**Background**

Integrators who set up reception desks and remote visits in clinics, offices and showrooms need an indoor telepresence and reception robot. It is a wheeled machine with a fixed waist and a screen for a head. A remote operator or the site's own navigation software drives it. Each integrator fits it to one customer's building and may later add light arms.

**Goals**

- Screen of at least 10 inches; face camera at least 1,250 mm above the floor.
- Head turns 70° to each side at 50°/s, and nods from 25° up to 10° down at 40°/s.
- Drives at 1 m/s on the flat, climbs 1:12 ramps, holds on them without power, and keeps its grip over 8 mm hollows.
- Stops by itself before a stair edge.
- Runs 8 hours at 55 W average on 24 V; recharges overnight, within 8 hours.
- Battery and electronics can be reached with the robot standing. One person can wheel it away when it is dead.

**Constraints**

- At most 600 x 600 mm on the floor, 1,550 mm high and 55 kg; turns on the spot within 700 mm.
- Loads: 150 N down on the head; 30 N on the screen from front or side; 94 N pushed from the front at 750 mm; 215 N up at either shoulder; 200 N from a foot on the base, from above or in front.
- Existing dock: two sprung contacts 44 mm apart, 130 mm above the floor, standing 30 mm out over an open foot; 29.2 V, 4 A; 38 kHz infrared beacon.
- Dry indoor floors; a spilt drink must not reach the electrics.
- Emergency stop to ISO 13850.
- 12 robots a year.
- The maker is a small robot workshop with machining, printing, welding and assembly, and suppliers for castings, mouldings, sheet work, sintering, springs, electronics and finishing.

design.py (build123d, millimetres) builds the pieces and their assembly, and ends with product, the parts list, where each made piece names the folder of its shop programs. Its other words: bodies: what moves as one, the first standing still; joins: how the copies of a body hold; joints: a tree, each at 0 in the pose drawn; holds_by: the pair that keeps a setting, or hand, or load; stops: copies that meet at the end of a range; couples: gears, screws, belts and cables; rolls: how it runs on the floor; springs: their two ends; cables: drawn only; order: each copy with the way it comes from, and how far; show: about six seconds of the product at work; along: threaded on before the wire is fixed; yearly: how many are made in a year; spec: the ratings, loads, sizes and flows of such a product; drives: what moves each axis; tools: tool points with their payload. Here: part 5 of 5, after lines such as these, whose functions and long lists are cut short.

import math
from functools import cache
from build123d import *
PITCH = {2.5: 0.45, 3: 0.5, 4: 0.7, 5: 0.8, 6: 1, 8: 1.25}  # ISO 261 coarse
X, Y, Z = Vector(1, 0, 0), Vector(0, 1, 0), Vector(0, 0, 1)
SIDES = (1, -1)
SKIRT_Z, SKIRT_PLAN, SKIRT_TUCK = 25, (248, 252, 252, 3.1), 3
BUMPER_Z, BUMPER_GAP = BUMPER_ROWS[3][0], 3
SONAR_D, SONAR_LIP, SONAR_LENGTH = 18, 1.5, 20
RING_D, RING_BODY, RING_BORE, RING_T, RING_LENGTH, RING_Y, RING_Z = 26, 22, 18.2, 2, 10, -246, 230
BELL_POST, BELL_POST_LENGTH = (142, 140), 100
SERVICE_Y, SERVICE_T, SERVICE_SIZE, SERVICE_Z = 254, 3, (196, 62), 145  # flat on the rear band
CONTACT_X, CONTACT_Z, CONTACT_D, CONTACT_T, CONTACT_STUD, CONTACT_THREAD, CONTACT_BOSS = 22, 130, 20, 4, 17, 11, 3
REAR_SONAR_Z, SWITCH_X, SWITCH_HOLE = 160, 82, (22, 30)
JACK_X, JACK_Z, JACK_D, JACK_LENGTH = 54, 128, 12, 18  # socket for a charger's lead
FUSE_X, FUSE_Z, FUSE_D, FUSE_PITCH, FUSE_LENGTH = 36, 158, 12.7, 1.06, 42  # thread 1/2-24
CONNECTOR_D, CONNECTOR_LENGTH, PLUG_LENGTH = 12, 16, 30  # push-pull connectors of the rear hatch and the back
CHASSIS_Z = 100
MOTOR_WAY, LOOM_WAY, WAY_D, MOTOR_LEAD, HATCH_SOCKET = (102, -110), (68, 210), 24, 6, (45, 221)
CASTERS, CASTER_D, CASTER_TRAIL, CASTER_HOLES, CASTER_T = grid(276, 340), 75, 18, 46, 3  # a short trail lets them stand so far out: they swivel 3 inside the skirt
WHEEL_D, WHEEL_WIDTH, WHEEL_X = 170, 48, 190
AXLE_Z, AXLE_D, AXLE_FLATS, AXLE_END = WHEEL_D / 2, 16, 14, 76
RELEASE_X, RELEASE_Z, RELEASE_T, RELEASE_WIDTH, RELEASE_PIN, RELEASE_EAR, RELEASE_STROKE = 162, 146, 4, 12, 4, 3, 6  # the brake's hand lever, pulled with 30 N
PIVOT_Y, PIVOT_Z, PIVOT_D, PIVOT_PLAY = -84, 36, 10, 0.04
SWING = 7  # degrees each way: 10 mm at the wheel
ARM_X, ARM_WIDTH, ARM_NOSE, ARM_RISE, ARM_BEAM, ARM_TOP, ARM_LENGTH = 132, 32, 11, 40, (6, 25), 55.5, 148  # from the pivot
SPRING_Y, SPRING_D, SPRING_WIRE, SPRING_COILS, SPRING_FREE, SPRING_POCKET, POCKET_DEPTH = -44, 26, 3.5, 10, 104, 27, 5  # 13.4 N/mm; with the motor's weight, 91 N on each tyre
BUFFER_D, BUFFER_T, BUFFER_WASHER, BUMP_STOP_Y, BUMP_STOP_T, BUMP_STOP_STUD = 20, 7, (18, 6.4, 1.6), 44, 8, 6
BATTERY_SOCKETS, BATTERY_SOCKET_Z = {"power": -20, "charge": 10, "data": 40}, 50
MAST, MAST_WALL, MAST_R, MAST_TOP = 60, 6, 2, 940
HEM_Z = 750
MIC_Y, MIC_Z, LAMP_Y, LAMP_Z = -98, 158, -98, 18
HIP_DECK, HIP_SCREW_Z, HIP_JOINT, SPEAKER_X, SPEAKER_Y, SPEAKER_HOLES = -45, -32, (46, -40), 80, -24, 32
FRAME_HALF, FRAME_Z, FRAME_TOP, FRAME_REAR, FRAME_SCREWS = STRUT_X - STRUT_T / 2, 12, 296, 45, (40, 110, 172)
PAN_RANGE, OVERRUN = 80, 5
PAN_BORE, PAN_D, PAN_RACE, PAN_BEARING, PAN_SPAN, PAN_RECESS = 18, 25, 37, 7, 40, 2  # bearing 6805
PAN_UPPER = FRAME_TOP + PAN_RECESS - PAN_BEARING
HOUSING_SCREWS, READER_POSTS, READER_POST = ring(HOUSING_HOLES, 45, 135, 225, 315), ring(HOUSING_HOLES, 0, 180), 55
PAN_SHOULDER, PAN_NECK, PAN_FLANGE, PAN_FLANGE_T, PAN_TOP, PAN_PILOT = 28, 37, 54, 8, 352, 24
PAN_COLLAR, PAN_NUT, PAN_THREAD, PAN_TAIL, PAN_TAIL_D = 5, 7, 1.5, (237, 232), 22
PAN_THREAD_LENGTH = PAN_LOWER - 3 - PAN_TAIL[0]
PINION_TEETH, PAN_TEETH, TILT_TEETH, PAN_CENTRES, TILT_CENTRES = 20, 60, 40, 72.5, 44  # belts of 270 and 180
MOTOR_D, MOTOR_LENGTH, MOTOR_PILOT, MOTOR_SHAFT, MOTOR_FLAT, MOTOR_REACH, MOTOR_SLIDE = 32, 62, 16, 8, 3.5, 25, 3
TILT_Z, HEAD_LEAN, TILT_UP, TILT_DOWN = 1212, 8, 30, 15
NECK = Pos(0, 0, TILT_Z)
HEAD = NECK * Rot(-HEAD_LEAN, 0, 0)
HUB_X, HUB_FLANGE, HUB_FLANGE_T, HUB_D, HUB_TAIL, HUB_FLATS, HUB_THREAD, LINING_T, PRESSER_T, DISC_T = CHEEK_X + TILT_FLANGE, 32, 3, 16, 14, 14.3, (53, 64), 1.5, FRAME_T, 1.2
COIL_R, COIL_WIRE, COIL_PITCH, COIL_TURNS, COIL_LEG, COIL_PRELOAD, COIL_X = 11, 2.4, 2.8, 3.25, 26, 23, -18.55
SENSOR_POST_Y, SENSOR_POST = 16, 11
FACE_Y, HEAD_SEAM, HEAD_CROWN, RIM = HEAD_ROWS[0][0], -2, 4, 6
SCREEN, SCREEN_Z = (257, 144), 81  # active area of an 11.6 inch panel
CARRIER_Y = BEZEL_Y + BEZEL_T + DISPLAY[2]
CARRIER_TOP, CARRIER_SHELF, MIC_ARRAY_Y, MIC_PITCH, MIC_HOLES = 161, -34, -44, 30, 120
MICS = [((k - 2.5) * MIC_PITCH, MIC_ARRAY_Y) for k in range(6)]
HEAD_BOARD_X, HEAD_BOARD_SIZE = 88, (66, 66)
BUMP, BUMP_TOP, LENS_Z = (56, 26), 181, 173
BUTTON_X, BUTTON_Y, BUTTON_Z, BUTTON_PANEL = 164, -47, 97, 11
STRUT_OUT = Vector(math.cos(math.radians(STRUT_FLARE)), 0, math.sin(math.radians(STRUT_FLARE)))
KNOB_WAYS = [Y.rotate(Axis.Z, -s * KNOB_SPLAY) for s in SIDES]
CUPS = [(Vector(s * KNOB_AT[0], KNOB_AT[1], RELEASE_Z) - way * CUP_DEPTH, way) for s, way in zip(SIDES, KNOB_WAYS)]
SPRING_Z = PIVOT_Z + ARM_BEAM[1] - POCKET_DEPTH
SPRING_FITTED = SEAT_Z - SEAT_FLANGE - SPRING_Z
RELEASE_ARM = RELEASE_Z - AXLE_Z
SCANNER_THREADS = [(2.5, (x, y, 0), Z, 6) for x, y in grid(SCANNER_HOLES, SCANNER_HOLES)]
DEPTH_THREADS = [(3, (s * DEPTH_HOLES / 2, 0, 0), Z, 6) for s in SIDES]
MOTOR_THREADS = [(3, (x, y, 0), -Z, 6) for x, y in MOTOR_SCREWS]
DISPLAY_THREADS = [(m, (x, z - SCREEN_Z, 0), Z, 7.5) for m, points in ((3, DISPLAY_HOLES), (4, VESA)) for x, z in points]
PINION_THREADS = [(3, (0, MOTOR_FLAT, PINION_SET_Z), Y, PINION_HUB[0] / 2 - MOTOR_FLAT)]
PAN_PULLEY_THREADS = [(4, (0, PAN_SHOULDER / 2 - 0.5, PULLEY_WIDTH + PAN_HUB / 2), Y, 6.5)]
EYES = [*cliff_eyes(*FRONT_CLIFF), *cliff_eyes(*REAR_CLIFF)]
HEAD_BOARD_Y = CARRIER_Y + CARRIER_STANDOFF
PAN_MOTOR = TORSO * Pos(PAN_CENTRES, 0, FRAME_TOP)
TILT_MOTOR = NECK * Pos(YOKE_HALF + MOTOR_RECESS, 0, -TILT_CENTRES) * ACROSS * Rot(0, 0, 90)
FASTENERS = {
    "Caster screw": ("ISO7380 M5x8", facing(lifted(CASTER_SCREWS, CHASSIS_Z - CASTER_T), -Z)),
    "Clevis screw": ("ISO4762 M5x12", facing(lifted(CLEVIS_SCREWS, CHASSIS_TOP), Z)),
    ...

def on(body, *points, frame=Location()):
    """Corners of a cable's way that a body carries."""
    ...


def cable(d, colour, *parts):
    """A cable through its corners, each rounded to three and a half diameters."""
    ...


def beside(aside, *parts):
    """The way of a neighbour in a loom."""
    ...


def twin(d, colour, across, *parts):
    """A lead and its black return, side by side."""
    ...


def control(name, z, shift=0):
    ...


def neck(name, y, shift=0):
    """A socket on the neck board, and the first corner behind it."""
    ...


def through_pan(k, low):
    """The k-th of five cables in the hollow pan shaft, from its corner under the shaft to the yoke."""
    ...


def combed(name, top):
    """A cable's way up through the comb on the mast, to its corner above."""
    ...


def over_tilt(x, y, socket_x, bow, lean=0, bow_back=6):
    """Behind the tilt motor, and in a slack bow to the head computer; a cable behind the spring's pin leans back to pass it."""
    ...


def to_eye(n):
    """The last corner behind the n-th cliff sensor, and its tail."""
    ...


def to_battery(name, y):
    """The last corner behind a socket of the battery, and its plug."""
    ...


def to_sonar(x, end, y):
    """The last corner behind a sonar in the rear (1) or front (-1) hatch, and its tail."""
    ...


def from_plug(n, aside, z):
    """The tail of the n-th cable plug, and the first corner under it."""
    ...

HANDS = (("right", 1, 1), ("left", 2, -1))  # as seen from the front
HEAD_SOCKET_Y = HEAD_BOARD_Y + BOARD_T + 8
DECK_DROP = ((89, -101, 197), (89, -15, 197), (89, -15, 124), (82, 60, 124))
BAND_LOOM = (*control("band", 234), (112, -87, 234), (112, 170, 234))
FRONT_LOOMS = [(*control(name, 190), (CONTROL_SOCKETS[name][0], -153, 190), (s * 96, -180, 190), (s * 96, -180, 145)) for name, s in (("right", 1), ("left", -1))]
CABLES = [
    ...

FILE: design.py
    cable(3.5, "black", (-86, 194, 188), (-86, 209, 188), (-86, 209, 226), (-86, -145, 226), (0, -145, 226), (0, -145, 180), (0, -158, 180)),
    cable(4, "black", (-66, 194, 188), (-66, 209, 188), (-66, 209, 218), (-66, 3, 218), (-6, 3, 218), (-6, 3, 280), (-2, -16, 500), *combed("camera", 958), (65, -20, 974), (65, -82, 984), (50, -82, 984)),
    cable(4.5, "blue", (-46, 194, 188), (-46, 211, 188), (-46, 211, 226), (-46, 3, 226), (-13, 3, 226), (-13, 3, 500), through_pan(0, MAST_TOP - 80), over_tilt(14, 30, -100, 80)),
    # control board: neck board, wheel driver, battery
    cable(4.5, "grey", *control("mast", 221), (-58, -87, 221), (-58, -4.5, 221), (-18, -4.5, 221), (-18, -4.5, 300), (-18, 18, 700), *combed("bus", 961), (-86, 18, 961), *neck("bus", 18)[::-1]),
    cable(4, "grey", *control("driver", 196), (127, -152, 196), (127, -152, 120), (127, -208, 120), (70, -208, 120)),
    cable(2.5, "grey", *control("pack", 197), (93, -128, 197), beside((4.5, 0, 0), *DECK_DROP)[1:], (92, 150, 118), (LOOM_WAY[0], 205, 118), (LOOM_WAY[0], 205, BATTERY_SOCKET_Z), *to_battery("data", 205)),
    # control board: sonar and cliff sensors in the panel
    cable(2.5, "black", *control("panel", 230, 4), (0, RING_Y - RING_T + SONAR_LENGTH, RING_Z)),
    *(cable(2.5, "white", *control("panel", 245, shift), *to_eye(n)) for n, shift in ((1, 7), (2, -3))),
    # control board: front hatch and side bumpers
    *(lead for loom, s, shift in zip(FRONT_LOOMS, SIDES, (5, -3.75)) for lead in (
        cable(2.5, "black", *loom, (s * 56, -231, 138), (s * 56, -231, 86), *to_sonar(s * 70, -1, 216)),
        *twin(1.4, "yellow", X, beside((shift, 0, 0), *loom), (s * 140, -175, 140), (s * 226, -100, 140), (s * 232, -62, 140), (s * 232, -62, BUMPER_Z), (s * 232, 0, BUMPER_Z), (s * SKIRT_PLAN[0], 0, BUMPER_Z)))),
    *twin(1.4, "yellow", X, beside((-5, 0, 0), *FRONT_LOOMS[0]), (46, -231, 152), (46, -231, BUMPER_Z), (0, -231, BUMPER_Z), (0, -SKIRT_PLAN[2], BUMPER_Z)),
    # control board: six cores to the socket in the chassis; from its plug the rear hatch's leads hang in loops, which let the hatch stand 150 off
    cable(4, "black", *control("rear", 197), *DECK_DROP, (82, 140, 125), (94, 190, 125), (94, 224, 113), (HATCH_SOCKET[0] + CONNECTOR_D / 2 - 1, 224, 113)),
    cable(2.5, "black", *from_plug(1, (1.5, 1.5), 36), (-44, 222.5, 36), (-44, 228, 65), (48, 228, 65), (58, 222, 65), *to_sonar(70, 1, 222)),
    cable(2.5, "black", *from_plug(1, (-1.5, 1.5), 40), (-30, 222.5, 40), (-30, 222.5, 90), (-51, 222.5, 90), (-51, 222.5, 65), *to_sonar(-70, 1, 222.5)),
    *twin(1.4, "yellow", X, *from_plug(1, (0, -2), 46), (-14, 219, 46), (-14, 219, 88), (0, 231.5, 88), (0, 231.5, BUMPER_Z), (0, SKIRT_PLAN[2], BUMPER_Z)),
    # control board: cliff sensors, sonar and dock receiver in the rear band
    cable(2.5, "white", beside((3.9, 0, 0), *BAND_LOOM), (112, 200, 230), *to_eye(3)),
    cable(2.5, "white", beside((-3.9, 0, 0), *BAND_LOOM), (112, 218, 238), (-113, 218, 238), *to_eye(4)),
    *(cable(2.5, "black", beside((s * 1.3, 0, 0), *BAND_LOOM), (112, 218, 234 - s * 1.3), (2 + 2 * s, 218, 234 - s * 1.3), (2 + 2 * s, 218, z), (0, SERVICE_Y - SONAR_LENGTH, z))
      for s, z in ((1, CONTACT_Z), (-1, REAR_SONAR_Z))),
    # neck board: motors, encoders, head, amplifier, chest
    *twin(1.8, "red", Z, *neck("pan", 38), (PAN_CENTRES, 38, 930), (PAN_CENTRES, 0, 950), (PAN_CENTRES, 0, HEM_Z + FRAME_TOP - MOTOR_LENGTH)),
    cable(3, "grey", *neck("pan encoder", 34), (-102, 34, 977), (0, 34, 977), (0, 20, 977)),
    *twin(1.8, "red", X, *neck("tilt", -6), (-73, -6, 962), through_pan(2, 962), on("neck", (-12, 0, -70), (-12, 0, -TILT_CENTRES - 14.5), frame=NECK)),
    cable(3, "grey", *neck("tilt encoder", 2), (-59, 2, 954), through_pan(1, 954), on("neck", (-16, 27, -62), (-17, 32, -12), (-42.6, 32, -7), (-42.6, 6, -7), frame=NECK)),
    cable(5, "black", *neck("head", 0), (-87, -6, 970), through_pan(3, 964), over_tilt(-12, 25, -88, 78, lean=5, bow_back=-12)),
    cable(3, "green", (74, -12.4, 904), (74, 0, 904), (44, 0, 925), (44, 0, 962), through_pan(4, 962), over_tilt(17, 24, -76, 74)),
    *twin(1.8, "red", Z, *neck("amplifier", 38), (56, 38, 880), (56, -11.4, 880)),
    *twin(1.8, "white", X, (79, -12.4, 856), (79, 0, 856), (SPEAKER_X, 0, 770), (SPEAKER_X, SPEAKER_Y, 745), (SPEAKER_X, SPEAKER_Y, HEM_Z + HIP_DECK + 19)),
    *twin(1.8, "white", X, (69, -12.4, 856), (69, 38, 856), (69, 38, 760), (-SPEAKER_X, 38, 760), (-SPEAKER_X, SPEAKER_Y, 748), (-SPEAKER_X, SPEAKER_Y, HEM_Z + HIP_DECK + 19)),
    *twin(1.2, "green", -Z, *neck("chest", -6, 2), (-102, -6, 808), (-52, -6, 808), (-52, -66, 808), (-52, -66, HEM_Z + MIC_Z), (0, -66, HEM_Z + MIC_Z), (0, MIC_Y, HEM_Z + MIC_Z)),
    *twin(1.2, "white", -Z, *neck("chest", -9, -2), (-102, -9, 802), (-55, -9, 802), (-55, -66, 802), (-55, -66, HEM_Z + LAMP_Z), (0, -66, HEM_Z + LAMP_Z), (0, LAMP_Y + 5, HEM_Z + LAMP_Z)),
    # inside the head: video and supply, panel, face camera, microphones, button
    *(cable(d, colour, on("head", *points, frame=HEAD)) for d, colour, points in (
        (4, "black", [(-76, HEAD_SOCKET_Y - 2, 109), (-76, -14, 109), (20, -14, 109), (64, -14, 85), (64, HEAD_SOCKET_Y, 85)]),
        (1, "orange", [(HEAD_BOARD_X, HEAD_BOARD_Y, SCREEN_Z), (HEAD_BOARD_X, CARRIER_Y, SCREEN_Z)]),
        (2, "black", [(0, FACE_Y + 7, 171), (0, -62, 166.5), (0, -24, 166.5), (0, -24, 128), (-88, -24, 128), (-88, -24, 109), (-88, HEAD_SOCKET_Y - 2, 109)]),
        (4, "white", [(-66, MIC_ARRAY_Y + 8, 163), (-66, -20, 163), (-74, -8, 135), (-98, -14, 109), (-98, HEAD_SOCKET_Y - 2, 109)]))),
    *twin(1.2, "grey", Y, on("head", (BUTTON_X - BUTTON_PANEL - 6, BUTTON_Y, BUTTON_Z), (134, BUTTON_Y, BUTTON_Z), (134, -26, BUTTON_Z), (115, -24, 90), (115, HEAD_SOCKET_Y - 1, 90), frame=HEAD)),
]


# ================================================================ the product
SILVER, BLACK, SATIN, ANODISED, POWDER = "#9b9da0 paint", "#0d0d0e paint", "#1c1d1f paint", "#26272a anodised aluminium", "#2b2c2e paint"
ALUMINIUM, SHEET_ALUMINIUM, STEEL, FREE_STEEL = "aluminium 6061-T6", "aluminium 5052-H32", "mild steel S235", "free-cutting steel 11SMnPb30"
HEAD_AHEAD, HEAD_BEHIND, HEAD_UP = ((HEAD * Pos(way)).position - HEAD.position for way in (-Y, Y, Z))
HUB_MOTOR = "hub motor 6.5 inch, brushless, 24 V 150 W, 4 N m rated and 12 peak, with spring-applied brake 24 V 5 W 4 N m with hand release and its switch, Hall sensors, 1024 line encoder and solid tyre"
CASTER = "swivel castor 75 mm, offset 18, ball race, polyurethane tread, plate 60 x 60, 60 kg"
PULL_CONTROL = "twist-to-lock pull control for a 12 mm hole, stroke 6, with Bowden cable"
DC_CONTACTOR = "DC contactor 24 V 50 A, normally open, coil 24 V 3 W, with clip-on terminal cover"
STUD_BLOCK = "stud terminal block, two poles of two M5 studs, with barrier and clip-on cover, 60 A"
PAN_GEARMOTOR = "geared DC motor 32 mm, 24 V 10 W, 51:1, 1.1 N m, 60 rpm, 8 mm output on ball bearings"
TILT_GEARMOTOR = "geared DC motor 32 mm, 24 V 10 W, 100:1, 2 N m, 30 rpm, 8 mm output on ball bearings"
FLANGED_BEARING = "flanged ball bearing F6800-2RS 10 x 19 x 5"
SAFETY_EDGE = "self-adhesive hollow rubber safety edge 22 x 20, with switch strip and 8.2 kilohm end resistor"


def made(name, material, finish, **more):
    return {name: {"folder": name.lower().replace(" ", "_"), "material": material, "finish": finish, **more}}


def bought(name, what, finish, grams, material=None, threads=(), **more):
    return {name: {"bought": what, "finish": finish, "grams": grams, **({"material": material} if material else {}), **({"threads": list(threads)} if threads else {}), **more}}


def thread(d, start, way, length, male=False, pitch=None):
    return {"male": male, "d": d, "pitch": pitch or PITCH[d], "from": list(Vector(start)), "to": list(Vector(start) + way * length)}


def threads_of(holes):
    return [thread(*hole) for hole in holes]


def post_threads(length, m=3):
    return [thread(m, (0, 0, 0), -Z, 2 * m, True), thread(m, (0, 0, length), -Z, 2 * m + 1)]


def push_button(name, rating, finish):
    return bought(name, f"domed push button 12 mm, {rating}", finish, 10, threads=[thread(12, (0, 0, 0), -Z, BUTTON_PANEL + 6, True, 0.75)])


def ring_nut(name):
    return bought(name, "ring nut M12 x 0.75", "nickel", 2, threads=[thread(12, (0, 0, 0), Z, 3, pitch=0.75)])


def names(*pieces):
    """Every copy of the fasteners among these, and the first copy of the others."""
    return [f"{name}-{k + 1}" for name in pieces for k in range(len(FASTENERS[name][1]) if name in FASTENERS else 1)]


def numbered(name, *numbers):
    return [f"{name}-{n}" for n in numbers]


def put(copies, way=None, travel=60):
    return {"put": [copies] if isinstance(copies, str) else copies, **({"from": list(way), "travel": travel} if way else {})}


def driven(name, travel=30, only=None):
    """The steps for a set of fasteners: one for each way that they come from."""
    ways = {}
    for n, place in enumerate(FASTENERS[name][1], 1):
        if not only or n in only:
            ways.setdefault(tuple(round(v, 6) for v in place.z_axis.direction), []).append(f"{name}-{n}")
    return [put(copies, Vector(way), travel) for way, copies in ways.items()]


def group(name, steps, way, travel):
    """What is built on the bench, and then put on."""
    return [{"group": name, "steps": steps}, put(f"@{name}", way, travel)]


def running_gear(n, s):
    """The spring is caged on the bench, squeezed 3.3 by 45 N; the arm hangs with it until the deck is on, and the rod screw draws it up."""
    cartridge = [put(f"Wheel spring-{n}", Z, 40), *group(f"rod {n}", [put(f"Spring rod-{n}"), put(f"Spring seat-{n}", -Z, 140)], Z, 150),
                 put(f"Buffer-{n}", -Z, 20), put(f"Buffer washer-{n}", -Z, 20), *driven("Buffer screw", 30, (n,))]
    return [
        *group(f"arm {n}", [put(f"Swing arm-{n}"), put(f"Bush-{2 * n - 1}", X, 20), put(f"Bush-{2 * n}", -X, 20), *cartridge], -Z, 170),
        put(f"Pivot pin-{n}", X * s, 130), put(f"Pivot clip-{n}", -Y, 20),
        put([f"Hub stator-{n}", f"Brake lever-{n}", f"Hub rotor-{n}", f"Tyre-{n}"], Z, 120), put(f"Axle clamp-{n}", Z, 40), *driven("Clamp screw", 40, (2 * n - 1, 2 * n)),
    ]


def release_knob(n):
    return [put([f"Release sleeve-{n}", f"Release knob-{n}"], KNOB_WAYS[n - 1], 60), put(f"Panel nut-{n + 3}", -KNOB_WAYS[n - 1], 40)]


def skirt(n, s):
    return group(f"skirt {n}", [put(f"Skirt-{n}"), *driven("Hatch insert", 20, (2 * n - 1, 2 * n)), put(f"Bumper strip-{n}", X * s, 170)], X * s, 200)


def hatch(n, s):
    steps = [put(f"Skirt hatch-{n}"), put(numbered("Sonar", 2 * n - 1, 2 * n), Y * s, 30), put(f"Hatch bumper-{n}", Y * s, 30)]
    return [*group(f"hatch {n}", steps, Y * s, 60), *driven("Hatch screw", 50, (2 * n - 1, 2 * n))]


def cliff_sensors(*numbers):
    return [put(f"Cliff sensor-{n}", EYES[n - 1][1], 40) for n in numbers]


def cheek_steps(name, n, s, *more):
    steps = [put(f"{name}-1"), put([f"Tilt bearing outer ring-{n}", f"Tilt bearing inner ring-{n}"], X * s, 15), *more]
    return [*group(name, steps, X * s, 110), *driven("Cheek screw", 110, (2 * n - 1, 2 * n))]


def pan_bearing(n):
    return put([f"Pan bearing outer ring-{n}", f"Pan bearing inner ring-{n}"], Z, 55)


MIC_SEALS = numbered("Microphone seal", *range(1, len(MICS) + 1))
NECK_UNIT = [
    put("Pan housing-1"), pan_bearing(1), put(names("Outer spacer", "Inner spacer"), Z, 50), pan_bearing(2), put("Shoulder plate-1", Z, 20), *driven("Housing screw"),
    put(numbered("Pan stop", 1, 2), Z, 20), *driven("Stop screw", 70),
    # each belt is laid round its pinion with the motor slid in; the large pulley enters it, and the motor is drawn out to 25 N and locked
    put(names("Pan motor", "Pan motor shaft"), -Z, 80), *driven("Pan motor screw"), put("Pinion-1", Z, 30), *driven("Pinion set screw", 60, (1,)), put("Pan belt-1", Z, 50),
    *group("pan shaft", [put("Pan shaft-1"), *driven("Pan dog"), put("Pan pulley-1", -Z, 100), *driven("Pulley set screw")], Z, 120),
    put("Nut spacer-1", -Z, 30), put("Locknut-1", -Z, 30), put(["Pan encoder ring-1", "Cable bush-1"], -Z, 20), put(numbered("Long post", 1, 2), -Z, 65), put("Pan reader-1", -Z, 20), *driven("Pan reader screw"),
    put("Yoke base-1", Z, 20), *driven("Yoke screw"), put("Cable bush-2", Z, 20), *driven("Cheek dowel", 110),
    # the tilt joint is a stack on its shaft, which stands in the sensor cheek; the lever goes on at its rear stop, where the spring is slack
    *cheek_steps("Sensor cheek", 2, -1, *driven("Tilt stop", 60)), *group("tilt shaft", [put("Tilt shaft-1"), *driven("Tilt magnet")], -X, 200),
    put("Lever spacer-2", X, 110), put("Head spring-1", X, 110), put(numbered("Stop pad", 1, 2), X, 100), put("Lever key-1", HEAD_BEHIND, 60),
    *group("lever", [put("Head lever-1"), *driven("Spring pin")], X, 110), put("Lever spacer-1", X, 100), *cheek_steps("Motor cheek", 1, 1),
    put(names("Tilt motor", "Tilt motor shaft"), -X, 180), *driven("Tilt motor screw", 110), put("Pinion-2", X, 100), *driven("Pinion set screw", 60, (2,)), put("Tilt belt-1", X, 100),
    *group("clutch", [put("Clutch hub-1"), *(put(c, X, 45) for c in ("Clutch lining-1", "Tilt pulley-1", "Clutch lining-2", "Pressure plate-1", "Disc spring-1", "Clutch nut-1"))], X, 100), *driven("Clutch pin", 70),
    put(numbered("Short post", 1, 2), -X, 100), put("Tilt reader-1", -X, 100), *driven("Tilt reader screw", 100),
]
ORDER = [
    put("Chassis-1"), put([*numbered("Deck post", 1, 2, 3, 4), *numbered("Lead grip", 1, 2), *numbered("Loom grommet", 1, 2)], Z, 20), *driven("Post foot screw"),
    put(["Panel socket-1", *numbered("Battery felt", 3, 4), *numbered("Bump stop", 1, 2)], -Z, 30), put("Panel nut-6", Z, 30),
    *group("tray", [put("Battery tray-1"), *driven("Strap nut", 10), *driven("Runner nut", 20), put("Lip pad-1", Y, 20), put("Battery felt-1", X, 20), put("Battery felt-2", -X, 20)], -Z, 110), *driven("Tray screw", 110),
    put("Skid runner-1", X, 180), put("Skid runner-2", -X, 180), *driven("Runner screw", 60),
    *(put([f"Caster plate-{n}", f"Caster fork-{n}", f"Caster wheel-{n}"], -Z, 110) for n in (1, 2, 3, 4)), *driven("Caster screw", 110),
    put(names("Wheel driver", "Contactor", "Neck fuse", "Brake resistor", "Terminal block"), Z, 70), *driven("Switchgear screw", 70), *driven("Resistor screw", 70), put(names("Contactor cover", "Terminal cover"), Z, 70),
    put(numbered("Clevis", 1, 2), -Z, 110), *driven("Clevis screw", 70), *running_gear(1, 1), *running_gear(2, -1), put(numbered("Skid post", 1, 2, 3, 4), -Z, 110), *driven("Skid screw", 70),
    *group("deck", [
        put("Deck-1"), *driven("Deck standoff"), *driven("Mast dowel"), put("Grommet-3", Z, 20),
        *group("mast", [put("Mast-1"), put("Cable comb-1", Z, 20), put("Grommet-1", X, 20), put("Grommet-2", -X, 20), put("Mast foot-1", Y, 20), put("Mast foot-2", -Y, 20), *driven("Gusset screw", 60)], Z, 30),
        *driven("Foot bolt", 110), *driven("Foot nut"), put("Scanner-1", Z, 100), *driven("Scanner screw"),
    ], Z, 60), *driven("Post head screw", 100),
    *(step for n, s in ((1, 1), (2, -1)) for step in group(f"bridge {n}", [put(f"Bridge-{n}"), *driven("Bell nut", 20, (2 * n - 1, 2 * n)), *driven("Bridge nut", 20, (2 * n - 1, 2 * n))], Z, 230)),
    *driven("Bridge tab screw", 60), *driven("Bridge screw"), *driven("Rod screw"),
    put(names("Navigation computer", "Power board", "Control board"), Z, 100), *driven("Computer screw", 100), *driven("Deck board screw", 100),
    *skirt(1, 1), *skirt(2, -1), *driven("Skirt screw", 110), *hatch(2, -1), put("Front band-1", -Y, 280),
    *group("rear band", [
        put("Rear band-1"), put([*names("Main switch", "Main fuse", "Dock receiver", "Charge socket"), "Sonar-5", *numbered("Charge contact", 1, 2)], Y, 60), *cliff_sensors(3, 4),
        put(names("Fan", "Fuse nut", "Panel nut"), -Y, 60), *driven("Fan screw", 60), put(names("Fuse boot", "Switch boot"), -Y, 60), *release_knob(1), *release_knob(2),
        *driven("Contact nut", 60, (1, 2)), put(numbered("Ring terminal", 1, 2), -Y, 60), *driven("Contact nut", 60, (3, 4)),
    ], Y, 280), *driven("Band screw", 120),
    put(numbered("Bell post", 1, 2), Z, 40), put("Scanner sill-1", Z, 60), *driven("Sill screw", 60),
    *group("torso frame", [
        put("Torso frame-1"), *driven("Strut nut", 20), *driven("Lip nut", 20), *driven("Shoulder nut", 12), *driven("Bracket nut", 20), *driven("Frame standoff", 20),
        put("Arm mount-1", X, 20), put("Arm mount-2", -X, 20), *driven("Mount screw"), put(names("Neck board", "Amplifier"), Y, 90), *driven("Torso board screw", 90),
        *group("depth camera", [put("Camera bracket-1"), put("Depth camera-1", -Y, 20), *driven("Depth camera screw", 60)], -Y, 20), *driven("Bracket screw", 80),
    ], -Y, 160), *driven("Frame screw", 90),
    put("Strut-1", X, 150), put("Strut-2", -X, 150), *driven("Strut screw", 120),
    *(put(numbered("Strut washer", 2 * n - 1, 2 * n), Vector(s * STRUT_OUT.X, 0, STRUT_OUT.Z), 120) for n, s in ((1, 1), (2, -1))), *driven("Strut foot screw", 120),
    *group("neck unit", NECK_UNIT, Z, 90), *driven("Shoulder screw", 60),
    {"group": "panel", "steps": [put("Base panel-1"), put("Sensor ring-1", -Y, 20), put("Sonar-6", -Y, 30), *cliff_sensors(1, 2)]}, {"put": ["@panel"], "path": [[0, -25, 0], [0, 0, 32], [0, -260, 0]]},
    put("Panel tail-1", Y, 280), *driven("Panel screw", 60),
    *({"put": [f"Waist sleeve-{n}"], "path": [[0, 0, 10], [0, s * 120, 0]]} for n, s in ((1, 1), (2, -1))), *driven("Sleeve screw", 60),
    put("Rear hip-1", Y, 140), *driven("Hip screw", 120),
    *group("front hip", [put("Front hip-1"), put(numbered("Speaker", 1, 2), Z, 70), *driven("Speaker screw", 70)], -Y, 140), *driven("Hip joint screw", 120),
    put("Right bell-1", X + Z, 330), put("Left bell-1", Z - X, 330), *driven("Bell screw", 120), *driven("Bell post screw", 170),
    *group("chest", [put("Chest-1"), put(names("Chest microphone", "Status lamp"), Y, 130)], -Y, 200), put("Bib-1", -Y, 140), *driven("Chest screw", 90),
    # the back is wired on the bench, and plugged in as it is offered up
    *group("back", [
        put("Back-1"), put(names("Stop button", "Reset button", "Brake button"), Y, 60), put(["Stop button nut-1", *numbered("Panel nut", 2, 3)], -Y, 110),
        {"put": ["Panel socket-2"], "path": [[0, 0, -20], [0, -110, 0]]}, {"put": ["Panel nut-7"], "path": [[0, 0, 16], [0, -110, 0]]}, {"put": ["Cable plug-2"], "path": [[0, 0, -16], [0, -110, 0]]},
    ], Y, 120), *driven("Back screw", 70),
    put("Pod root-1", X, 40), put("Pod root-2", -X, 40), *driven("Root screw", 80), put("Pod cap-1", X, 40), put("Pod cap-2", -X, 40), *driven("Cap screw", 50),
    put("Front neck-1", -Y, 90), put("Rear neck-1", Y, 90), *driven("Neck screw", 50),
    put("Head plate-1", HEAD_AHEAD, 30), *driven("Lever screw"),
    *group("face", [
        put("Head rim-1"), {"put": ["Face camera-1"], "path": [list(HEAD_BEHIND * 8), list(HEAD_UP * -25), list(HEAD_BEHIND * 100)]}, put("Head button-1", X, 30), put("Head button nut-1", -X, 30),
        {"group": "carrier", "steps": [
            put("Display carrier-1"), *driven("Carrier standoff", 20), *driven("Microphone nut", 20), put("Microphone array-1", HEAD_UP, 20), *driven("Microphone screw"), put(MIC_SEALS, HEAD_UP, 20),
        ]}, {"put": ["@carrier"], "path": [list(HEAD_UP * -5), list(HEAD_BEHIND * 90)]}, *driven("Rim screw", 90),
        put("Display-1", HEAD_AHEAD, 30), *driven("Display screw", 90), put(names("Head computer", "Display driver"), HEAD_BEHIND, 90), *driven("Head board screw", 90), put("Bezel-1", HEAD_AHEAD, 20),
    ], HEAD_AHEAD, 130), *driven("Head plate screw", 100),
    put("Hood-1", HEAD_BEHIND, 140), *driven("Hood screw", 120),
    # the battery goes in last and comes out first, with the robot standing: two screws in the hatch, its plug, the pack's three plugs, two screws in the strap
    put("Battery-1", Y, 480), *group("strap", [put("Battery strap-1"), put("Battery pad-1", -Y, 20)], Y, 100), *driven("Strap screw", 100), put("Cable plug-1", -Z, 110), *hatch(1, 1),
]


def pressed(into, *copies):
    return [[c, into, "press"] for c in copies]


def hinge(name, on, moves, point, axis, **more):
    return {"name": name, "type": "hinge", "on": on, "moves": moves, "at": list(point), "axis": list(axis), **more}


product = {
    "name": "Telepresence service robot with a screen head",
    "yearly": 12,
    "pieces": {
        **made("Chassis", STEEL, POWDER), **made("Clevis", ALUMINIUM, "aluminium"), **made("Swing arm", ALUMINIUM, "aluminium"), **made("Pivot pin", "stainless steel 303", "stainless steel"),
        **made("Axle clamp", STEEL, "zinc steel"), **made("Wheel spring", "spring steel", "blackened steel"), **made("Spring rod", "stainless steel 303", "stainless steel"),
        **made("Spring seat", "acetal (POM)", "white plastic"), **made("Battery tray", STEEL, POWDER), **made("Battery strap", STEEL, POWDER), **made("Battery pad", "foam", "black foam"),
        **made("Deck post", ALUMINIUM, "aluminium"), **made("Deck", STEEL, "zinc steel"), **made("Mast", "aluminium 6063-T6", ANODISED), **made("Mast foot", STEEL, "zinc steel"),
        **made("Bridge", SHEET_ALUMINIUM, "aluminium"), **made("Strut", ALUMINIUM, SILVER), **made("Torso frame", SHEET_ALUMINIUM, "aluminium"), **made("Camera bracket", SHEET_ALUMINIUM, "aluminium"),
        **made("Charge contact", "brass C360", "nickel", threads=[thread(5, (0, 0, -CONTACT_STUD), Z, CONTACT_THREAD, True)]), **made("Sensor ring", ALUMINIUM, "polished aluminium"),
        **made("Power board", "FR4", "green"), **made("Control board", "FR4", "green"), **made("Neck board", "FR4", "green"),
        **made("Skirt", "PA12", SATIN), **made("Front band", "PA12", SILVER), **made("Rear band", "PA12", SILVER), **made("Scanner sill", "PA12", BLACK), **made("Base panel", "PA12", BLACK),
        **made("Right bell", "PA12", SILVER), **made("Left bell", "PA12", SILVER), **made("Waist sleeve", "PA12", BLACK), **made("Front hip", "PA12", BLACK), **made("Rear hip", "PA12", BLACK),
        **made("Panel tail", "PA12", BLACK), **made("Cable comb", "rubber", "black rubber"), **made("Pan stop", FREE_STEEL, "blackened steel"), **made("Pressure plate", STEEL, "blackened steel"),
        **made("Chest", "PA12", SILVER), **made("Bib", "PA12", BLACK), **made("Back", "PA12", SILVER), **made("Pod root", "PA12", BLACK), **made("Pod cap", "PA12", SILVER),
        **made("Front neck", "PA12", SATIN), **made("Rear neck", "PA12", SATIN), **made("Head rim", "PA12", SILVER), **made("Bezel", "acrylic", "#0d0d0e plastic"), **made("Hood", "PA12", SILVER),
        **made("Arm mount", ALUMINIUM, "aluminium"), **made("Shoulder plate", ALUMINIUM, "aluminium"), **made("Pan housing", ALUMINIUM, "aluminium"),
        **made("Pan shaft", ALUMINIUM, "aluminium", threads=[thread(PAN_D, (0, 0, PAN_TAIL[0] - PAN_TOP), Z, PAN_THREAD_LENGTH, True, PAN_THREAD)]),
        **made("Outer spacer", ALUMINIUM, "aluminium"), **made("Inner spacer", ALUMINIUM, "aluminium"), **made("Nut spacer", ALUMINIUM, "aluminium"),
        **made("Yoke base", ALUMINIUM, "aluminium"), **made("Motor cheek", ALUMINIUM, "aluminium"), **made("Sensor cheek", ALUMINIUM, "aluminium"), **made("Head lever", ALUMINIUM, "aluminium"),
        **made("Tilt shaft", "stainless steel 303", "stainless steel"), **made("Lever spacer", "acetal (POM)", "white plastic"), **made("Head spring", "spring steel", "blackened steel", flexible=True),
        **made("Clutch hub", FREE_STEEL, "blackened steel", threads=[thread(HUB_D, (0, 0, HUB_THREAD[1] - HUB_X), -Z, HUB_THREAD[1] - HUB_THREAD[0], True, 1.5)]),
        **made("Head plate", ALUMINIUM, "aluminium"), **made("Display carrier", SHEET_ALUMINIUM, "aluminium"), **made("Skirt hatch", "PA12", SATIN),
        **made("Skid runner", "acetal (POM)", "black plastic"), **made("Skid post", "acetal (POM)", "black plastic"), **made("Lip pad", "rubber", "black rubber"),
        **made("Battery felt", "felt", "dark grey felt"), **made("Microphone seal", "foam", "black foam"),
        **bought("Caster plate", CASTER, "zinc steel", 130), **bought("Caster fork", CASTER, "zinc steel", 140), **bought("Caster wheel", CASTER, "dark grey plastic", 100),
        **bought("Hub stator", HUB_MOTOR, "steel", 1850), **bought("Hub rotor", HUB_MOTOR, "aluminium", 1150), **bought("Tyre", HUB_MOTOR, "black rubber", 450, "rubber"),
        **bought("Brake lever", HUB_MOTOR, "zinc steel", 40), **bought("Release knob", PULL_CONTROL, "red plastic", 12),
        **bought("Release sleeve", PULL_CONTROL, "nickel", 18, threads=[thread(12, (0, 0, 0), -Z, 14, True, 0.75)]),
        **bought("Bush", "flanged polymer plain bush 10 x 12 x 10", "dark grey plastic", 0.8, "PA6"), **bought("Buffer", "rubber buffer ring 20 x 9.6 x 7", "black rubber", 2, "rubber"),
        **bought("Buffer washer", "large washer ISO 7093, 6.4 x 18 x 1.6", "zinc steel", 2.8, "steel"), **bought("Strut washer", "heavy washer DIN 7349, 6.4 x 17 x 3", "zinc steel", 4.6, "steel"),
        **bought("Bump stop", "rubber buffer 20 x 8 with stud M5 x 6", "black rubber", 6, "rubber", [thread(5, (0, 0, 0), Z, BUMP_STOP_STUD, True)]),
        **bought("Battery", "LiFePO4 battery pack 25.6 V 20 Ah, with high-side protection board, thermistor, XT60 socket, separate charge port and RS-485 gauge", "#24508f plastic", 5000),
        **bought("Wheel driver", "dual hub motor servo driver 24 V, 2 x 15 A (30 A peak), RS-485, enable input, brake chopper", "black paint", 450),
        **bought("Contactor", DC_CONTACTOR, "black plastic", 150), **bought("Contactor cover", DC_CONTACTOR, "black plastic", 7),
        **bought("Neck fuse", "blade fuse holder with cap and ear, with mini fuse 32 V 5 A", "black plastic", 10), **bought("Brake resistor", "aluminium-housed resistor 5 ohm 50 W", "#b8924a anodised aluminium", 30),
        **bought("Main fuse", "panel fuse holder 30 A for a 12.7 mm hole, with fuse 6.3 x 32, 32 V 30 A", "black plastic", 16, threads=[thread(FUSE_D, (0, 0, 0), -Z, 12, True, FUSE_PITCH)]),
        **bought("Fuse nut", "ring nut 1/2-24", "nickel", 3, threads=[thread(FUSE_D, (0, 0, 0), Z, 3, pitch=FUSE_PITCH)]),
        **bought("Terminal block", STUD_BLOCK, "black plastic", 90), **bought("Terminal cover", STUD_BLOCK, "black plastic", 13),
        **bought("Fuse boot", "insulating boot for a 6.3 x 32 panel fuse holder", "black rubber", 4, "rubber"), **bought("Switch boot", "insulating boot for a 22 x 30 rocker switch", "black rubber", 6, "rubber"),
        **bought("Panel socket", "push-pull panel socket, keyed, 6 poles, 48 V 5 A, for a 12 mm hole", "nickel", 10, threads=[thread(CONNECTOR_D, (0, 0, 0), -Z, 12, True, 0.75)]),
        **bought("Cable plug", "push-pull cable plug, keyed, self-latching, 6 poles, 48 V 5 A", "black plastic", 9),
        **bought("Cliff sensor", "infrared time-of-flight range sensor 12 mm, 1 m, 5 V 20 mA, 3.3 V signal", "black plastic", 5),
        **bought("Dock receiver", "two-channel infrared beacon receiver 12 mm, 38 kHz, 5 V 3 mA, 3.3 V signal", "black plastic", 5),
        **bought("Charge socket", "DC panel socket 5.5 x 2.5, 36 V 5 A", "nickel", 8, threads=[thread(JACK_D, (0, 0, 0), -Z, 12, True, 0.75)]), **ring_nut("Panel nut"),
        **bought("Scanner", "laser scanner 360 degrees, 12 m, 5 V 1.5 W", "black plastic", 110, threads=threads_of(SCANNER_THREADS)),
        **bought("Navigation computer", "fanless computer 12 V 18 W in a finned aluminium case with mounting ears", "#3a3d42 paint", 750),
        **bought("Grommet", "rubber grommet for a 24 mm hole in 6.4 mm", "black rubber", 2, "rubber"), **bought("Loom grommet", "rubber grommet for a 24 mm hole in 4.8 mm", "black rubber", 2, "rubber"),
        **bought("Lead grip", "slit rubber grommet for a 24 mm hole in 4.8 mm and a 6 mm lead", "black rubber", 3, "rubber"),
        **bought("Bumper strip", f"{SAFETY_EDGE}, 650 long", "black rubber", 170, "rubber"), **bought("Hatch bumper", f"{SAFETY_EDGE}, 220 long", "black rubber", 60, "rubber"),
        **bought("Sonar", "ultrasonic range sensor 18 mm, sealed, 5 V 10 mA, 3.3 V signal", "black plastic", 9), **bought("Ring terminal", "ring terminal M5, 1.5 mm2", "brass", 1.5, "brass"),
        **bought("Fan", "fan 40 x 40 x 10, 12 V 1 W", "black plastic", 15), **bought("Main switch", "snap-in rocker switch 22 x 30, 24 V DC 30 A", "black plastic", 20),
        **bought("Speaker", "loudspeaker 40 mm, 4 ohm 5 W", "black plastic", 45), **bought("Amplifier", "class D stereo amplifier module 12 V, 2 x 5 W", "#1f4f8f plastic", 30),
        **bought("Depth camera", "stereo depth camera 90 x 25 x 25, USB 5 V 2.5 W", "black plastic", 75, threads=threads_of(DEPTH_THREADS)),
        **bought("Chest microphone", "electret microphone capsule 9.7 mm", "black plastic", 1), "Status lamp": {"bought": "LED 5", "finish": "dark grey plastic"},
        **bought("Stop button", "emergency stop button 22 mm, latching, two NC contacts 24 V 3 A", "red plastic", 45, threads=[thread(22, (0, 0, 0), -Z, 14, True, 1)]),
        **bought("Stop button nut", "ring nut M22 x 1", "black plastic", 3, threads=[thread(22, (0, 0, 0), Z, 6, pitch=1)]),
        **push_button("Head button", "5 V 0.1 A", "stainless steel"), **ring_nut("Head button nut"),
        **push_button("Reset button", "36 V 2 A", "blue plastic"), **push_button("Brake button", "36 V 2 A", "stainless steel"),
        "Pan bearing outer ring": {"bought": "BEARING 6805"}, "Pan bearing inner ring": {"bought": "BEARING 6805"},
        **bought("Locknut", "bearing locknut KM5, M25 x 1.5", "steel", 28, "steel", [thread(PAN_D, (0, 0, 0), Z, PAN_NUT, pitch=PAN_THREAD)]),
        **bought("Pan encoder ring", "magnet ring 22 x 34 x 4 for an absolute encoder", "blackened steel", 12, "steel"), **bought("Pan reader", "off-axis absolute encoder read head, 12 bit, 3.3 V 20 mA", "green plastic", 8),
        **bought("Long post", "hexagon spacer M3 x 55, male and female", "brass", 11, "brass", post_threads(READER_POST)),
        **bought("Bell post", "hexagon spacer M4 x 100, male and female", "brass", 34, "brass", post_threads(BELL_POST_LENGTH, 4)),
        **bought("Short post", "hexagon spacer M3 x 11, male and female", "brass", 2, "brass", post_threads(SENSOR_POST)),
        **bought("Pan motor", PAN_GEARMOTOR, "steel", 230, threads=threads_of(MOTOR_THREADS)), **bought("Pan motor shaft", PAN_GEARMOTOR, "steel", 10),
        **bought("Tilt motor", TILT_GEARMOTOR, "steel", 240, threads=threads_of(MOTOR_THREADS)), **bought("Tilt motor shaft", TILT_GEARMOTOR, "steel", 10),
        **bought("Pinion", "timing pulley 3GT, 20 teeth, one flange, hub, bore 8 with flat", "aluminium", 11, "aluminium", threads_of(PINION_THREADS)),
        **bought("Pan pulley", "timing pulley 3GT, 60 teeth, one flange, hub, bore 28", "aluminium", 88, "aluminium", threads_of(PAN_PULLEY_THREADS)),
        **bought("Tilt pulley", "timing pulley 3GT, 40 teeth, one flange, bore 16", "aluminium", 36, "aluminium"),
        **bought("Pan belt", "toothed belt 270-3GT-12", "black rubber", 8, "rubber"), **bought("Tilt belt", "toothed belt 180-3GT-12", "black rubber", 5, "rubber"),
        **bought("Tilt bearing outer ring", FLANGED_BEARING, "steel", 4, "steel"), **bought("Tilt bearing inner ring", FLANGED_BEARING, "steel", 2, "steel"),
        **bought("Cable bush", "cable bush for an 18 mm bore", "black plastic", 0.7, "PA6"), **bought("Stop pad", "rubber sleeve 9 x 5.7 x 28", "black rubber", 1.2, "rubber"),
        **bought("Clutch lining", "friction washer 32 x 16 x 1.5", "brown plastic", 1.6),
        **bought("Disc spring", "disc spring DIN 2093 C 31.5 x 16.3 x 0.8", "blackened steel", 3.6, "spring steel"),
        **bought("Tilt reader", "on-axis absolute magnetic encoder module, 12 bit, 3.3 V 10 mA", "green plastic", 4),
        **bought("Display", "open-frame touch display 11.6 inch, 1920 x 1080, 12 V 6 W, VESA 75", "#3b3e45 plastic", 620, threads=threads_of(DISPLAY_THREADS)),
        **bought("Head computer", "single-board computer with heat sink, Wi-Fi and sound, 12 V 6 W", "green plastic", 70), **bought("Display driver", "display and touch controller board 12 V 1 W", "green plastic", 25),
        **bought("Microphone array", "linear array of six microphones, USB 5 V 0.5 W", "green plastic", 14), **bought("Face camera", "camera module 1080p, USB 5 V 0.6 W", "black plastic", 3),
        **{name: {"bought": what} for name, (what, places) in FASTENERS.items()},
        **bought("Pan dog", "hardened dowel pin ISO 8734, 8 x 32", "steel", 12.5, "bearing steel 100Cr6"), **bought("Tilt stop", "hardened dowel pin ISO 8734, 6 x 55", "steel", 12, "bearing steel 100Cr6"),
        **bought("Clutch pin", "slotted spring pin ISO 8752, 3 x 14", "blackened steel", 0.5, "spring steel"), **bought("Lever key", "parallel key DIN 6885 A, 3 x 3 x 12", "steel", 0.8, "steel C45"),
    },

    "bodies": {
        "frame": ["Chassis-1"],
        **{f"{hand} arm": [f"Swing arm-{n}", f"Hub stator-{n}", f"Axle clamp-{n}", *numbered("Bush", 2 * n - 1, 2 * n), *numbered("Clamp screw", 2 * n - 1, 2 * n)] for hand, n, s in HANDS},
        **{f"{hand} wheel": [f"Hub rotor-{n}", f"Tyre-{n}"] for hand, n, s in HANDS},
        **{f"{hand} lever": [f"Brake lever-{n}"] for hand, n, s in HANDS}, **{f"{hand} knob": [f"Release knob-{n}"] for hand, n, s in HANDS},
        **{f"fork {n}": [f"Caster fork-{n}"] for n in (1, 2, 3, 4)}, **{f"caster {n}": [f"Caster wheel-{n}"] for n in (1, 2, 3, 4)},
        "pan rotor": ["Pan motor shaft-1", "Pinion-1", "Pinion set screw-1"],
        "neck": [*names("Pan shaft", "Inner spacer", "Nut spacer", "Locknut", "Pan encoder ring", "Pan pulley", "Pulley set screw", "Pan dog", "Yoke base", "Yoke screw", "Motor cheek", "Sensor cheek",
                        "Cheek dowel", "Cheek screw", "Tilt stop", "Tilt motor", "Tilt motor screw", "Tilt belt", "Tilt reader", "Tilt reader screw", "Front neck", "Rear neck", "Neck screw", "Head spring"),
                 *(c for name in ("Pan bearing inner ring", "Tilt bearing outer ring", "Stop pad", "Short post", "Cable bush") for c in numbered(name, 1, 2))],
        "tilt rotor": ["Tilt motor shaft-1", "Pinion-2", "Pinion set screw-2"],
        "head": [*names("Head lever", "Tilt shaft", "Tilt magnet", "Lever key", "Spring pin", "Clutch hub", "Clutch pin", "Tilt pulley", "Pressure plate", "Disc spring", "Clutch nut", "Head plate", "Lever screw",
                        "Head plate screw", "Display carrier", "Display", "Display screw", "Carrier standoff", "Head computer", "Display driver", "Head board screw", "Microphone array", "Microphone nut",
                        "Microphone screw", "Head rim", "Rim screw", "Bezel", "Face camera", "Head button", "Head button nut", "Hood", "Hood screw"), *MIC_SEALS,
                 *(c for name in ("Tilt bearing inner ring", "Lever spacer", "Clutch lining") for c in numbered(name, 1, 2))],
    },
    "joins": [
        *(j for hand, n, s in HANDS for j in (
            *pressed(f"Swing arm-{n}", *numbered("Bush", 2 * n - 1, 2 * n)), *pressed(f"Spring rod-{n}", f"Buffer-{n}"), *pressed(f"Skirt-{n}", *numbered("Hatch insert", 2 * n - 1, 2 * n)),
            *([c, f"Skirt hatch-{n}", "glue"] for c in (f"Hatch bumper-{n}", *numbered("Sonar", 2 * n - 1, 2 * n))), [f"Cliff sensor-{n}", "Base panel-1", "glue"], [f"Cliff sensor-{n + 2}", "Rear band-1", "glue"],
            *pressed(f"Bridge-{n}", *numbered("Bell nut", 2 * n - 1, 2 * n), *numbered("Bridge nut", 2 * n - 1, 2 * n)), *pressed(f"Tilt stop-{n}", f"Stop pad-{n}"),
            [f"Bumper strip-{n}", f"Skirt-{n}", "glue"], [f"Grommet-{n}", "Mast-1", "snap"], [f"Pivot clip-{n}", f"Pivot pin-{n}", "snap"],
            [f"Battery felt-{n}", "Battery tray-1", "glue"], [f"Battery felt-{n + 2}", "Chassis-1", "glue"], [f"Cable plug-{n}", f"Panel socket-{n}", "snap"])),
        *pressed("Deck-1", *names("Deck standoff", "Mast dowel")), ["Grommet-3", "Deck-1", "snap"], *([c, "Chassis-1", "snap"] for c in (*numbered("Lead grip", 1, 2), *numbered("Loom grommet", 1, 2))),
        *pressed("Torso frame-1", *names("Strut nut", "Lip nut", "Shoulder nut", "Bracket nut", "Frame standoff")), *pressed("Display carrier-1", *names("Carrier standoff", "Microphone nut")),
        *pressed("Pan shaft-1", "Pan dog-1"), *pressed("Yoke base-1", *names("Cheek dowel")),
        *pressed("Motor cheek-1", "Tilt bearing outer ring-1"), *pressed("Sensor cheek-1", "Tilt bearing outer ring-2", *names("Tilt stop")),
        *pressed("Head lever-1", "Spring pin-1"), *pressed("Clutch hub-1", "Clutch pin-1"), *pressed("Battery tray-1", *names("Strap nut", "Runner nut")),
        ["Contactor cover-1", "Contactor-1", "snap"], ["Terminal cover-1", "Terminal block-1", "snap"], ["Main switch-1", "Rear band-1", "snap"], *pressed("Main switch-1", "Switch boot-1"), *pressed("Main fuse-1", "Fuse boot-1"),
        ["Lip pad-1", "Battery tray-1", "glue"], *([c, "Microphone array-1", "glue"] for c in MIC_SEALS),
        *([a, b, "glue"] for a, b in (("Battery pad-1", "Battery strap-1"), ("Sensor ring-1", "Base panel-1"), ("Sonar-5", "Rear band-1"), ("Sonar-6", "Sensor ring-1"), ("Chest microphone-1", "Chest-1"), ("Status lamp-1", "Chest-1"),
                                      ("Dock receiver-1", "Rear band-1"), ("Cable comb-1", "Mast-1"), ("Cable bush-1", "Pan shaft-1"), ("Cable bush-2", "Yoke base-1"),
                                      ("Pan encoder ring-1", "Pan shaft-1"), ("Tilt magnet-1", "Tilt shaft-1"), ("Bezel-1", "Head rim-1"), ("Face camera-1", "Head rim-1"))),
    ],
    "joints": [
        *(hinge(f"{hand} swing", "frame", f"{hand} arm", (s * ARM_X, PIVOT_Y, PIVOT_Z), X, range=[-SWING, SWING]) for hand, n, s in HANDS),
        *(hinge(f"{hand} wheel", f"{hand} arm", f"{hand} wheel", (s * WHEEL_X, 0, AXLE_Z), X) for hand, n, s in HANDS),
        *({"name": f"{hand} knob", "type": "slide", "on": "frame", "moves": f"{hand} knob", "at": list(floor), "axis": list(way), "range": [0, RELEASE_STROKE],
           "holds_by": [f"Release knob-{n}", f"Release sleeve-{n}"]} for (hand, n, s), (floor, way) in zip(HANDS, CUPS)),
        *(hinge(f"{hand} release", f"{hand} arm", f"{hand} lever", (s * RELEASE_X, 0, AXLE_Z), Y * -s) for hand, n, s in HANDS),
        *(hinge(f"swivel {n}", "frame", f"fork {n}", (x, y, CHASSIS_Z - 13), Z) for n, (x, y) in enumerate(CASTERS, 1)),
        *(hinge(f"caster {n}", f"fork {n}", f"caster {n}", (x, y + CASTER_TRAIL, CASTER_D / 2), X) for n, (x, y) in enumerate(CASTERS, 1)),
        hinge("pan", "frame", "neck", (0, 0, HEM_Z + PAN_UPPER), Z, range=[-PAN_RANGE, PAN_RANGE]),
        hinge("pan rotor", "frame", "pan rotor", PAN_MOTOR.position, Z),
        hinge("tilt", "neck", "head", NECK.position, X, range=[HEAD_LEAN - TILT_UP, HEAD_LEAN + TILT_DOWN]),
        hinge("tilt rotor", "neck", "tilt rotor", TILT_MOTOR.position, X),
    ],
    "stops": [*({"joint": f"{hand} swing", "at": way * SWING, "between": [f"Swing arm-{n}", f"{stop}-{n}"]} for hand, n, s in HANDS for way, stop in ((1, "Bump stop"), (-1, "Buffer"))),
              *({"joint": f"{hand} knob", "at": end, "between": [f"Release knob-{n}", f"Release sleeve-{n}"]} for hand, n, s in HANDS for end in (0, RELEASE_STROKE))],
    "couples": [{"follows": "pan rotor", "drive": "pan", "between": ["Pinion-1", "Pan pulley-1"], "belt": "Pan belt-1"},
                {"follows": "tilt rotor", "drive": "tilt", "between": ["Pinion-2", "Tilt pulley-1"], "belt": "Tilt belt-1"},
                *({"follows": f"{hand} release", "drive": f"{hand} knob", "ratio": math.degrees(1 / RELEASE_ARM), "cable": True} for hand, n, s in HANDS)],
    "drives": [
        *({"joint": f"{hand} wheel", "by": [f"Hub stator-{n}", f"Hub rotor-{n}"], "rated": 4, "peak": 12, "speed": 675, "brake": True} for hand, n, s in HANDS),
        {"joint": "pan", "by": ["Pan motor-1", "Pan motor shaft-1"], "rated": 1.5, "peak": 3, "speed": 60, "brake": False},
        {"joint": "tilt", "by": ["Tilt motor-1", "Tilt motor shaft-1"], "rated": 3, "peak": 4, "speed": 45, "brake": False},
    ],
    "tools": [{"on": "Face camera-1", "at": list((HEAD * Pos(0, FACE_Y, LENS_Z)).position), "payload_kg": 0}],
    "rolls": {"along": [0, -1, 0], "wheels": [*([f"{hand} wheel", f"Tyre-{n}"] for hand, n, s in HANDS), *([f"caster {n}", f"Caster wheel-{n}"] for n in (1, 2, 3, 4))]},
    "springs": [
        *({"copy": f"Wheel spring-{n}", "from": [f"{hand} arm", [s * ARM_X, SPRING_Y, SPRING_Z]], "to": ["frame", [s * ARM_X, SPRING_Y, SPRING_Z + SPRING_FITTED]]} for hand, n, s in HANDS),
        {"copy": "Head spring-1", "from": ["neck", list((HEAD * Pos(COIL_X, -COIL_LEG, -COIL_R)).position)], "to": ["head", list((HEAD * Pos(COIL_X + COIL_PITCH * COIL_TURNS, COIL_R, COIL_LEG)).position)]},
    ],
    # Rails
    #   battery rail: LiFePO4 pack, 25.6 V, 30 A; through the main fuse and the main switch to the terminal block, in 6 mm2
    #   drive rail: the battery rail behind the contactor, 25.6 V, 30 A peak; the wheel driver, and both neck motors over the 5 A neck fuse beside the contactor and an orange lead of 0.75 mm2 to the power board
    #   12 V base: converter U1 of the power board, 3 A; navigation computer 1.5 A, fan 0.1 A
    #   12 V head: converter U6 of the neck board, 3 A, from the battery rail in the mast's black cable; head computer 0.5 A, display 0.6 A, amplifier 0.9 A
    #   5 V: converter U2 of the power board, 3 A; control board, sonars, cliff sensors and dock receiver, 0.25 A
    #   3.3 V: a regulator each on control and neck board, 0.1 A; controllers, inertial sensor, encoders
    #   charge: dock contacts or charge socket, 29.2 V, 4 A; each through a diode, so that both are dead when unused, and a 5 A fuse to the pack's own charge port, on Mini-Fit plugs that take 1.5 mm2.
    #     It bypasses the main switch and feeds nothing else: switched off, the robot is dead and still charges
    # Stop chain, on the power board: 2 A fuse, stop button, latch K1, watchdog relay K2
    #   K1 holds itself once the reset button is pressed; the stop button or the main switch drops it, and twisting the stop button out starts nothing
    #   K2 holds only while the control board pulses RUN; a broken lead or a hung controller drops it in 45 ms, and with it contactor and brakes
    #   behind K2, 15 ohm precharge the drive rail; within 4 V of the battery the control board closes K3, which feeds the contactor's coil, 0.13 A
    #   K4, whose coil lies behind K2, is the brakes' own output; a 33 V suppressor across them lets their current die in 20 ms, and they bite in 35
    #   at a cliff or a bumper the control board drops K4 at once and keeps the contactor in, so that the motors brake too: 60 ms from the sensor's reading, 0.1 s if it hangs
    #   its speed limits, set in the wheel driver too: 1 m/s ahead, 0.5 m/s on a slope that the inertial sensor finds, 0.3 m/s in reverse
    #   where scanner or sonars find someone close, 0.05 m/s: the safety edge then gives 7, and the fuse cap lies 9 behind its face
    #   the stop button's second contact opens the wheel driver's enable input; the computers stay on
    # Drivers, inputs and their cables
    #   hub motors with Hall sensors and encoders, 15 A peak each: wheel driver, a 6 mm lead through each axle; orders over RS-485 from the control board; its chopper feeds the brake resistor, 6 A
    #     a dead robot is freed by pulling and twisting the two knobs in the rear band, and wheeled by its struts; each brake's release switch then opens the wheel driver's enable input
    #   pan and tilt motors, 0.65 A peak each: a DRV8871 each on the neck board, red and black leads; no brake, as a spring and the gearhead's friction hold the head
    #   pan and tilt encoders: SPI of the neck board, grey 3 mm leads
    #   contactor coil and fan: outputs of the power board, grey leads
    #   six sonars and the dock receiver (black), four cliff sensors (white), four safety edges (yellow, read by their end resistors): inputs of the control board
    #   the pack's gauge (charge, current, temperature): RS-485 of the control board, grey lead; the voltages of battery, drive rail, latch, dock and socket: its analogue inputs
    #   scanner and depth camera: USB of the navigation computer; its blue leads go to the control board and the head computer
    #   face camera, microphone array and display: head computer; head button: display driver; speakers: amplifier; chest microphone and lamp: neck board
    "cables": CABLES,
    "order": ORDER,
    "show": [
        {"move": {"roll": 450}, "seconds": 1.5}, {"move": {"pan": 60, "tilt": -15}, "seconds": 1.2}, {"move": {"pan": -60, "tilt": 0}, "seconds": 2},
        {"move": {"pan": 0, "tilt": 20}, "seconds": 1}, {"move": {"tilt": 0, "roll": 0}, "seconds": 1.5},
    ],
    # it carries nothing; the loads are a hand's on head, screen and pods, a push of a fifth of its weight at the hip, and a foot's on the base
    "spec": {"size": [536, 544, 1400], "grams": 45000, "volts": 24, "watts": 55, "run_hours": 8, "loads": [
        {"on": "Head rim-1", "newtons": 150, "way": [0, 0, -1]}, {"on": "Pod cap-1", "newtons": 215, "way": [0, 0, 1]},
        {"on": "Display-1", "newtons": 30, "way": [0, 1, 0]}, {"on": "Front hip-1", "newtons": 94, "way": [0, 1, 0]},
        {"on": "Base panel-1", "newtons": 200, "way": [0, 0, -1]}, {"on": "Skirt hatch-2", "newtons": 200, "way": [0, 1, 0], "at": [0, -SKIRT_PLAN[1], BUMPER_Z]}]},
}
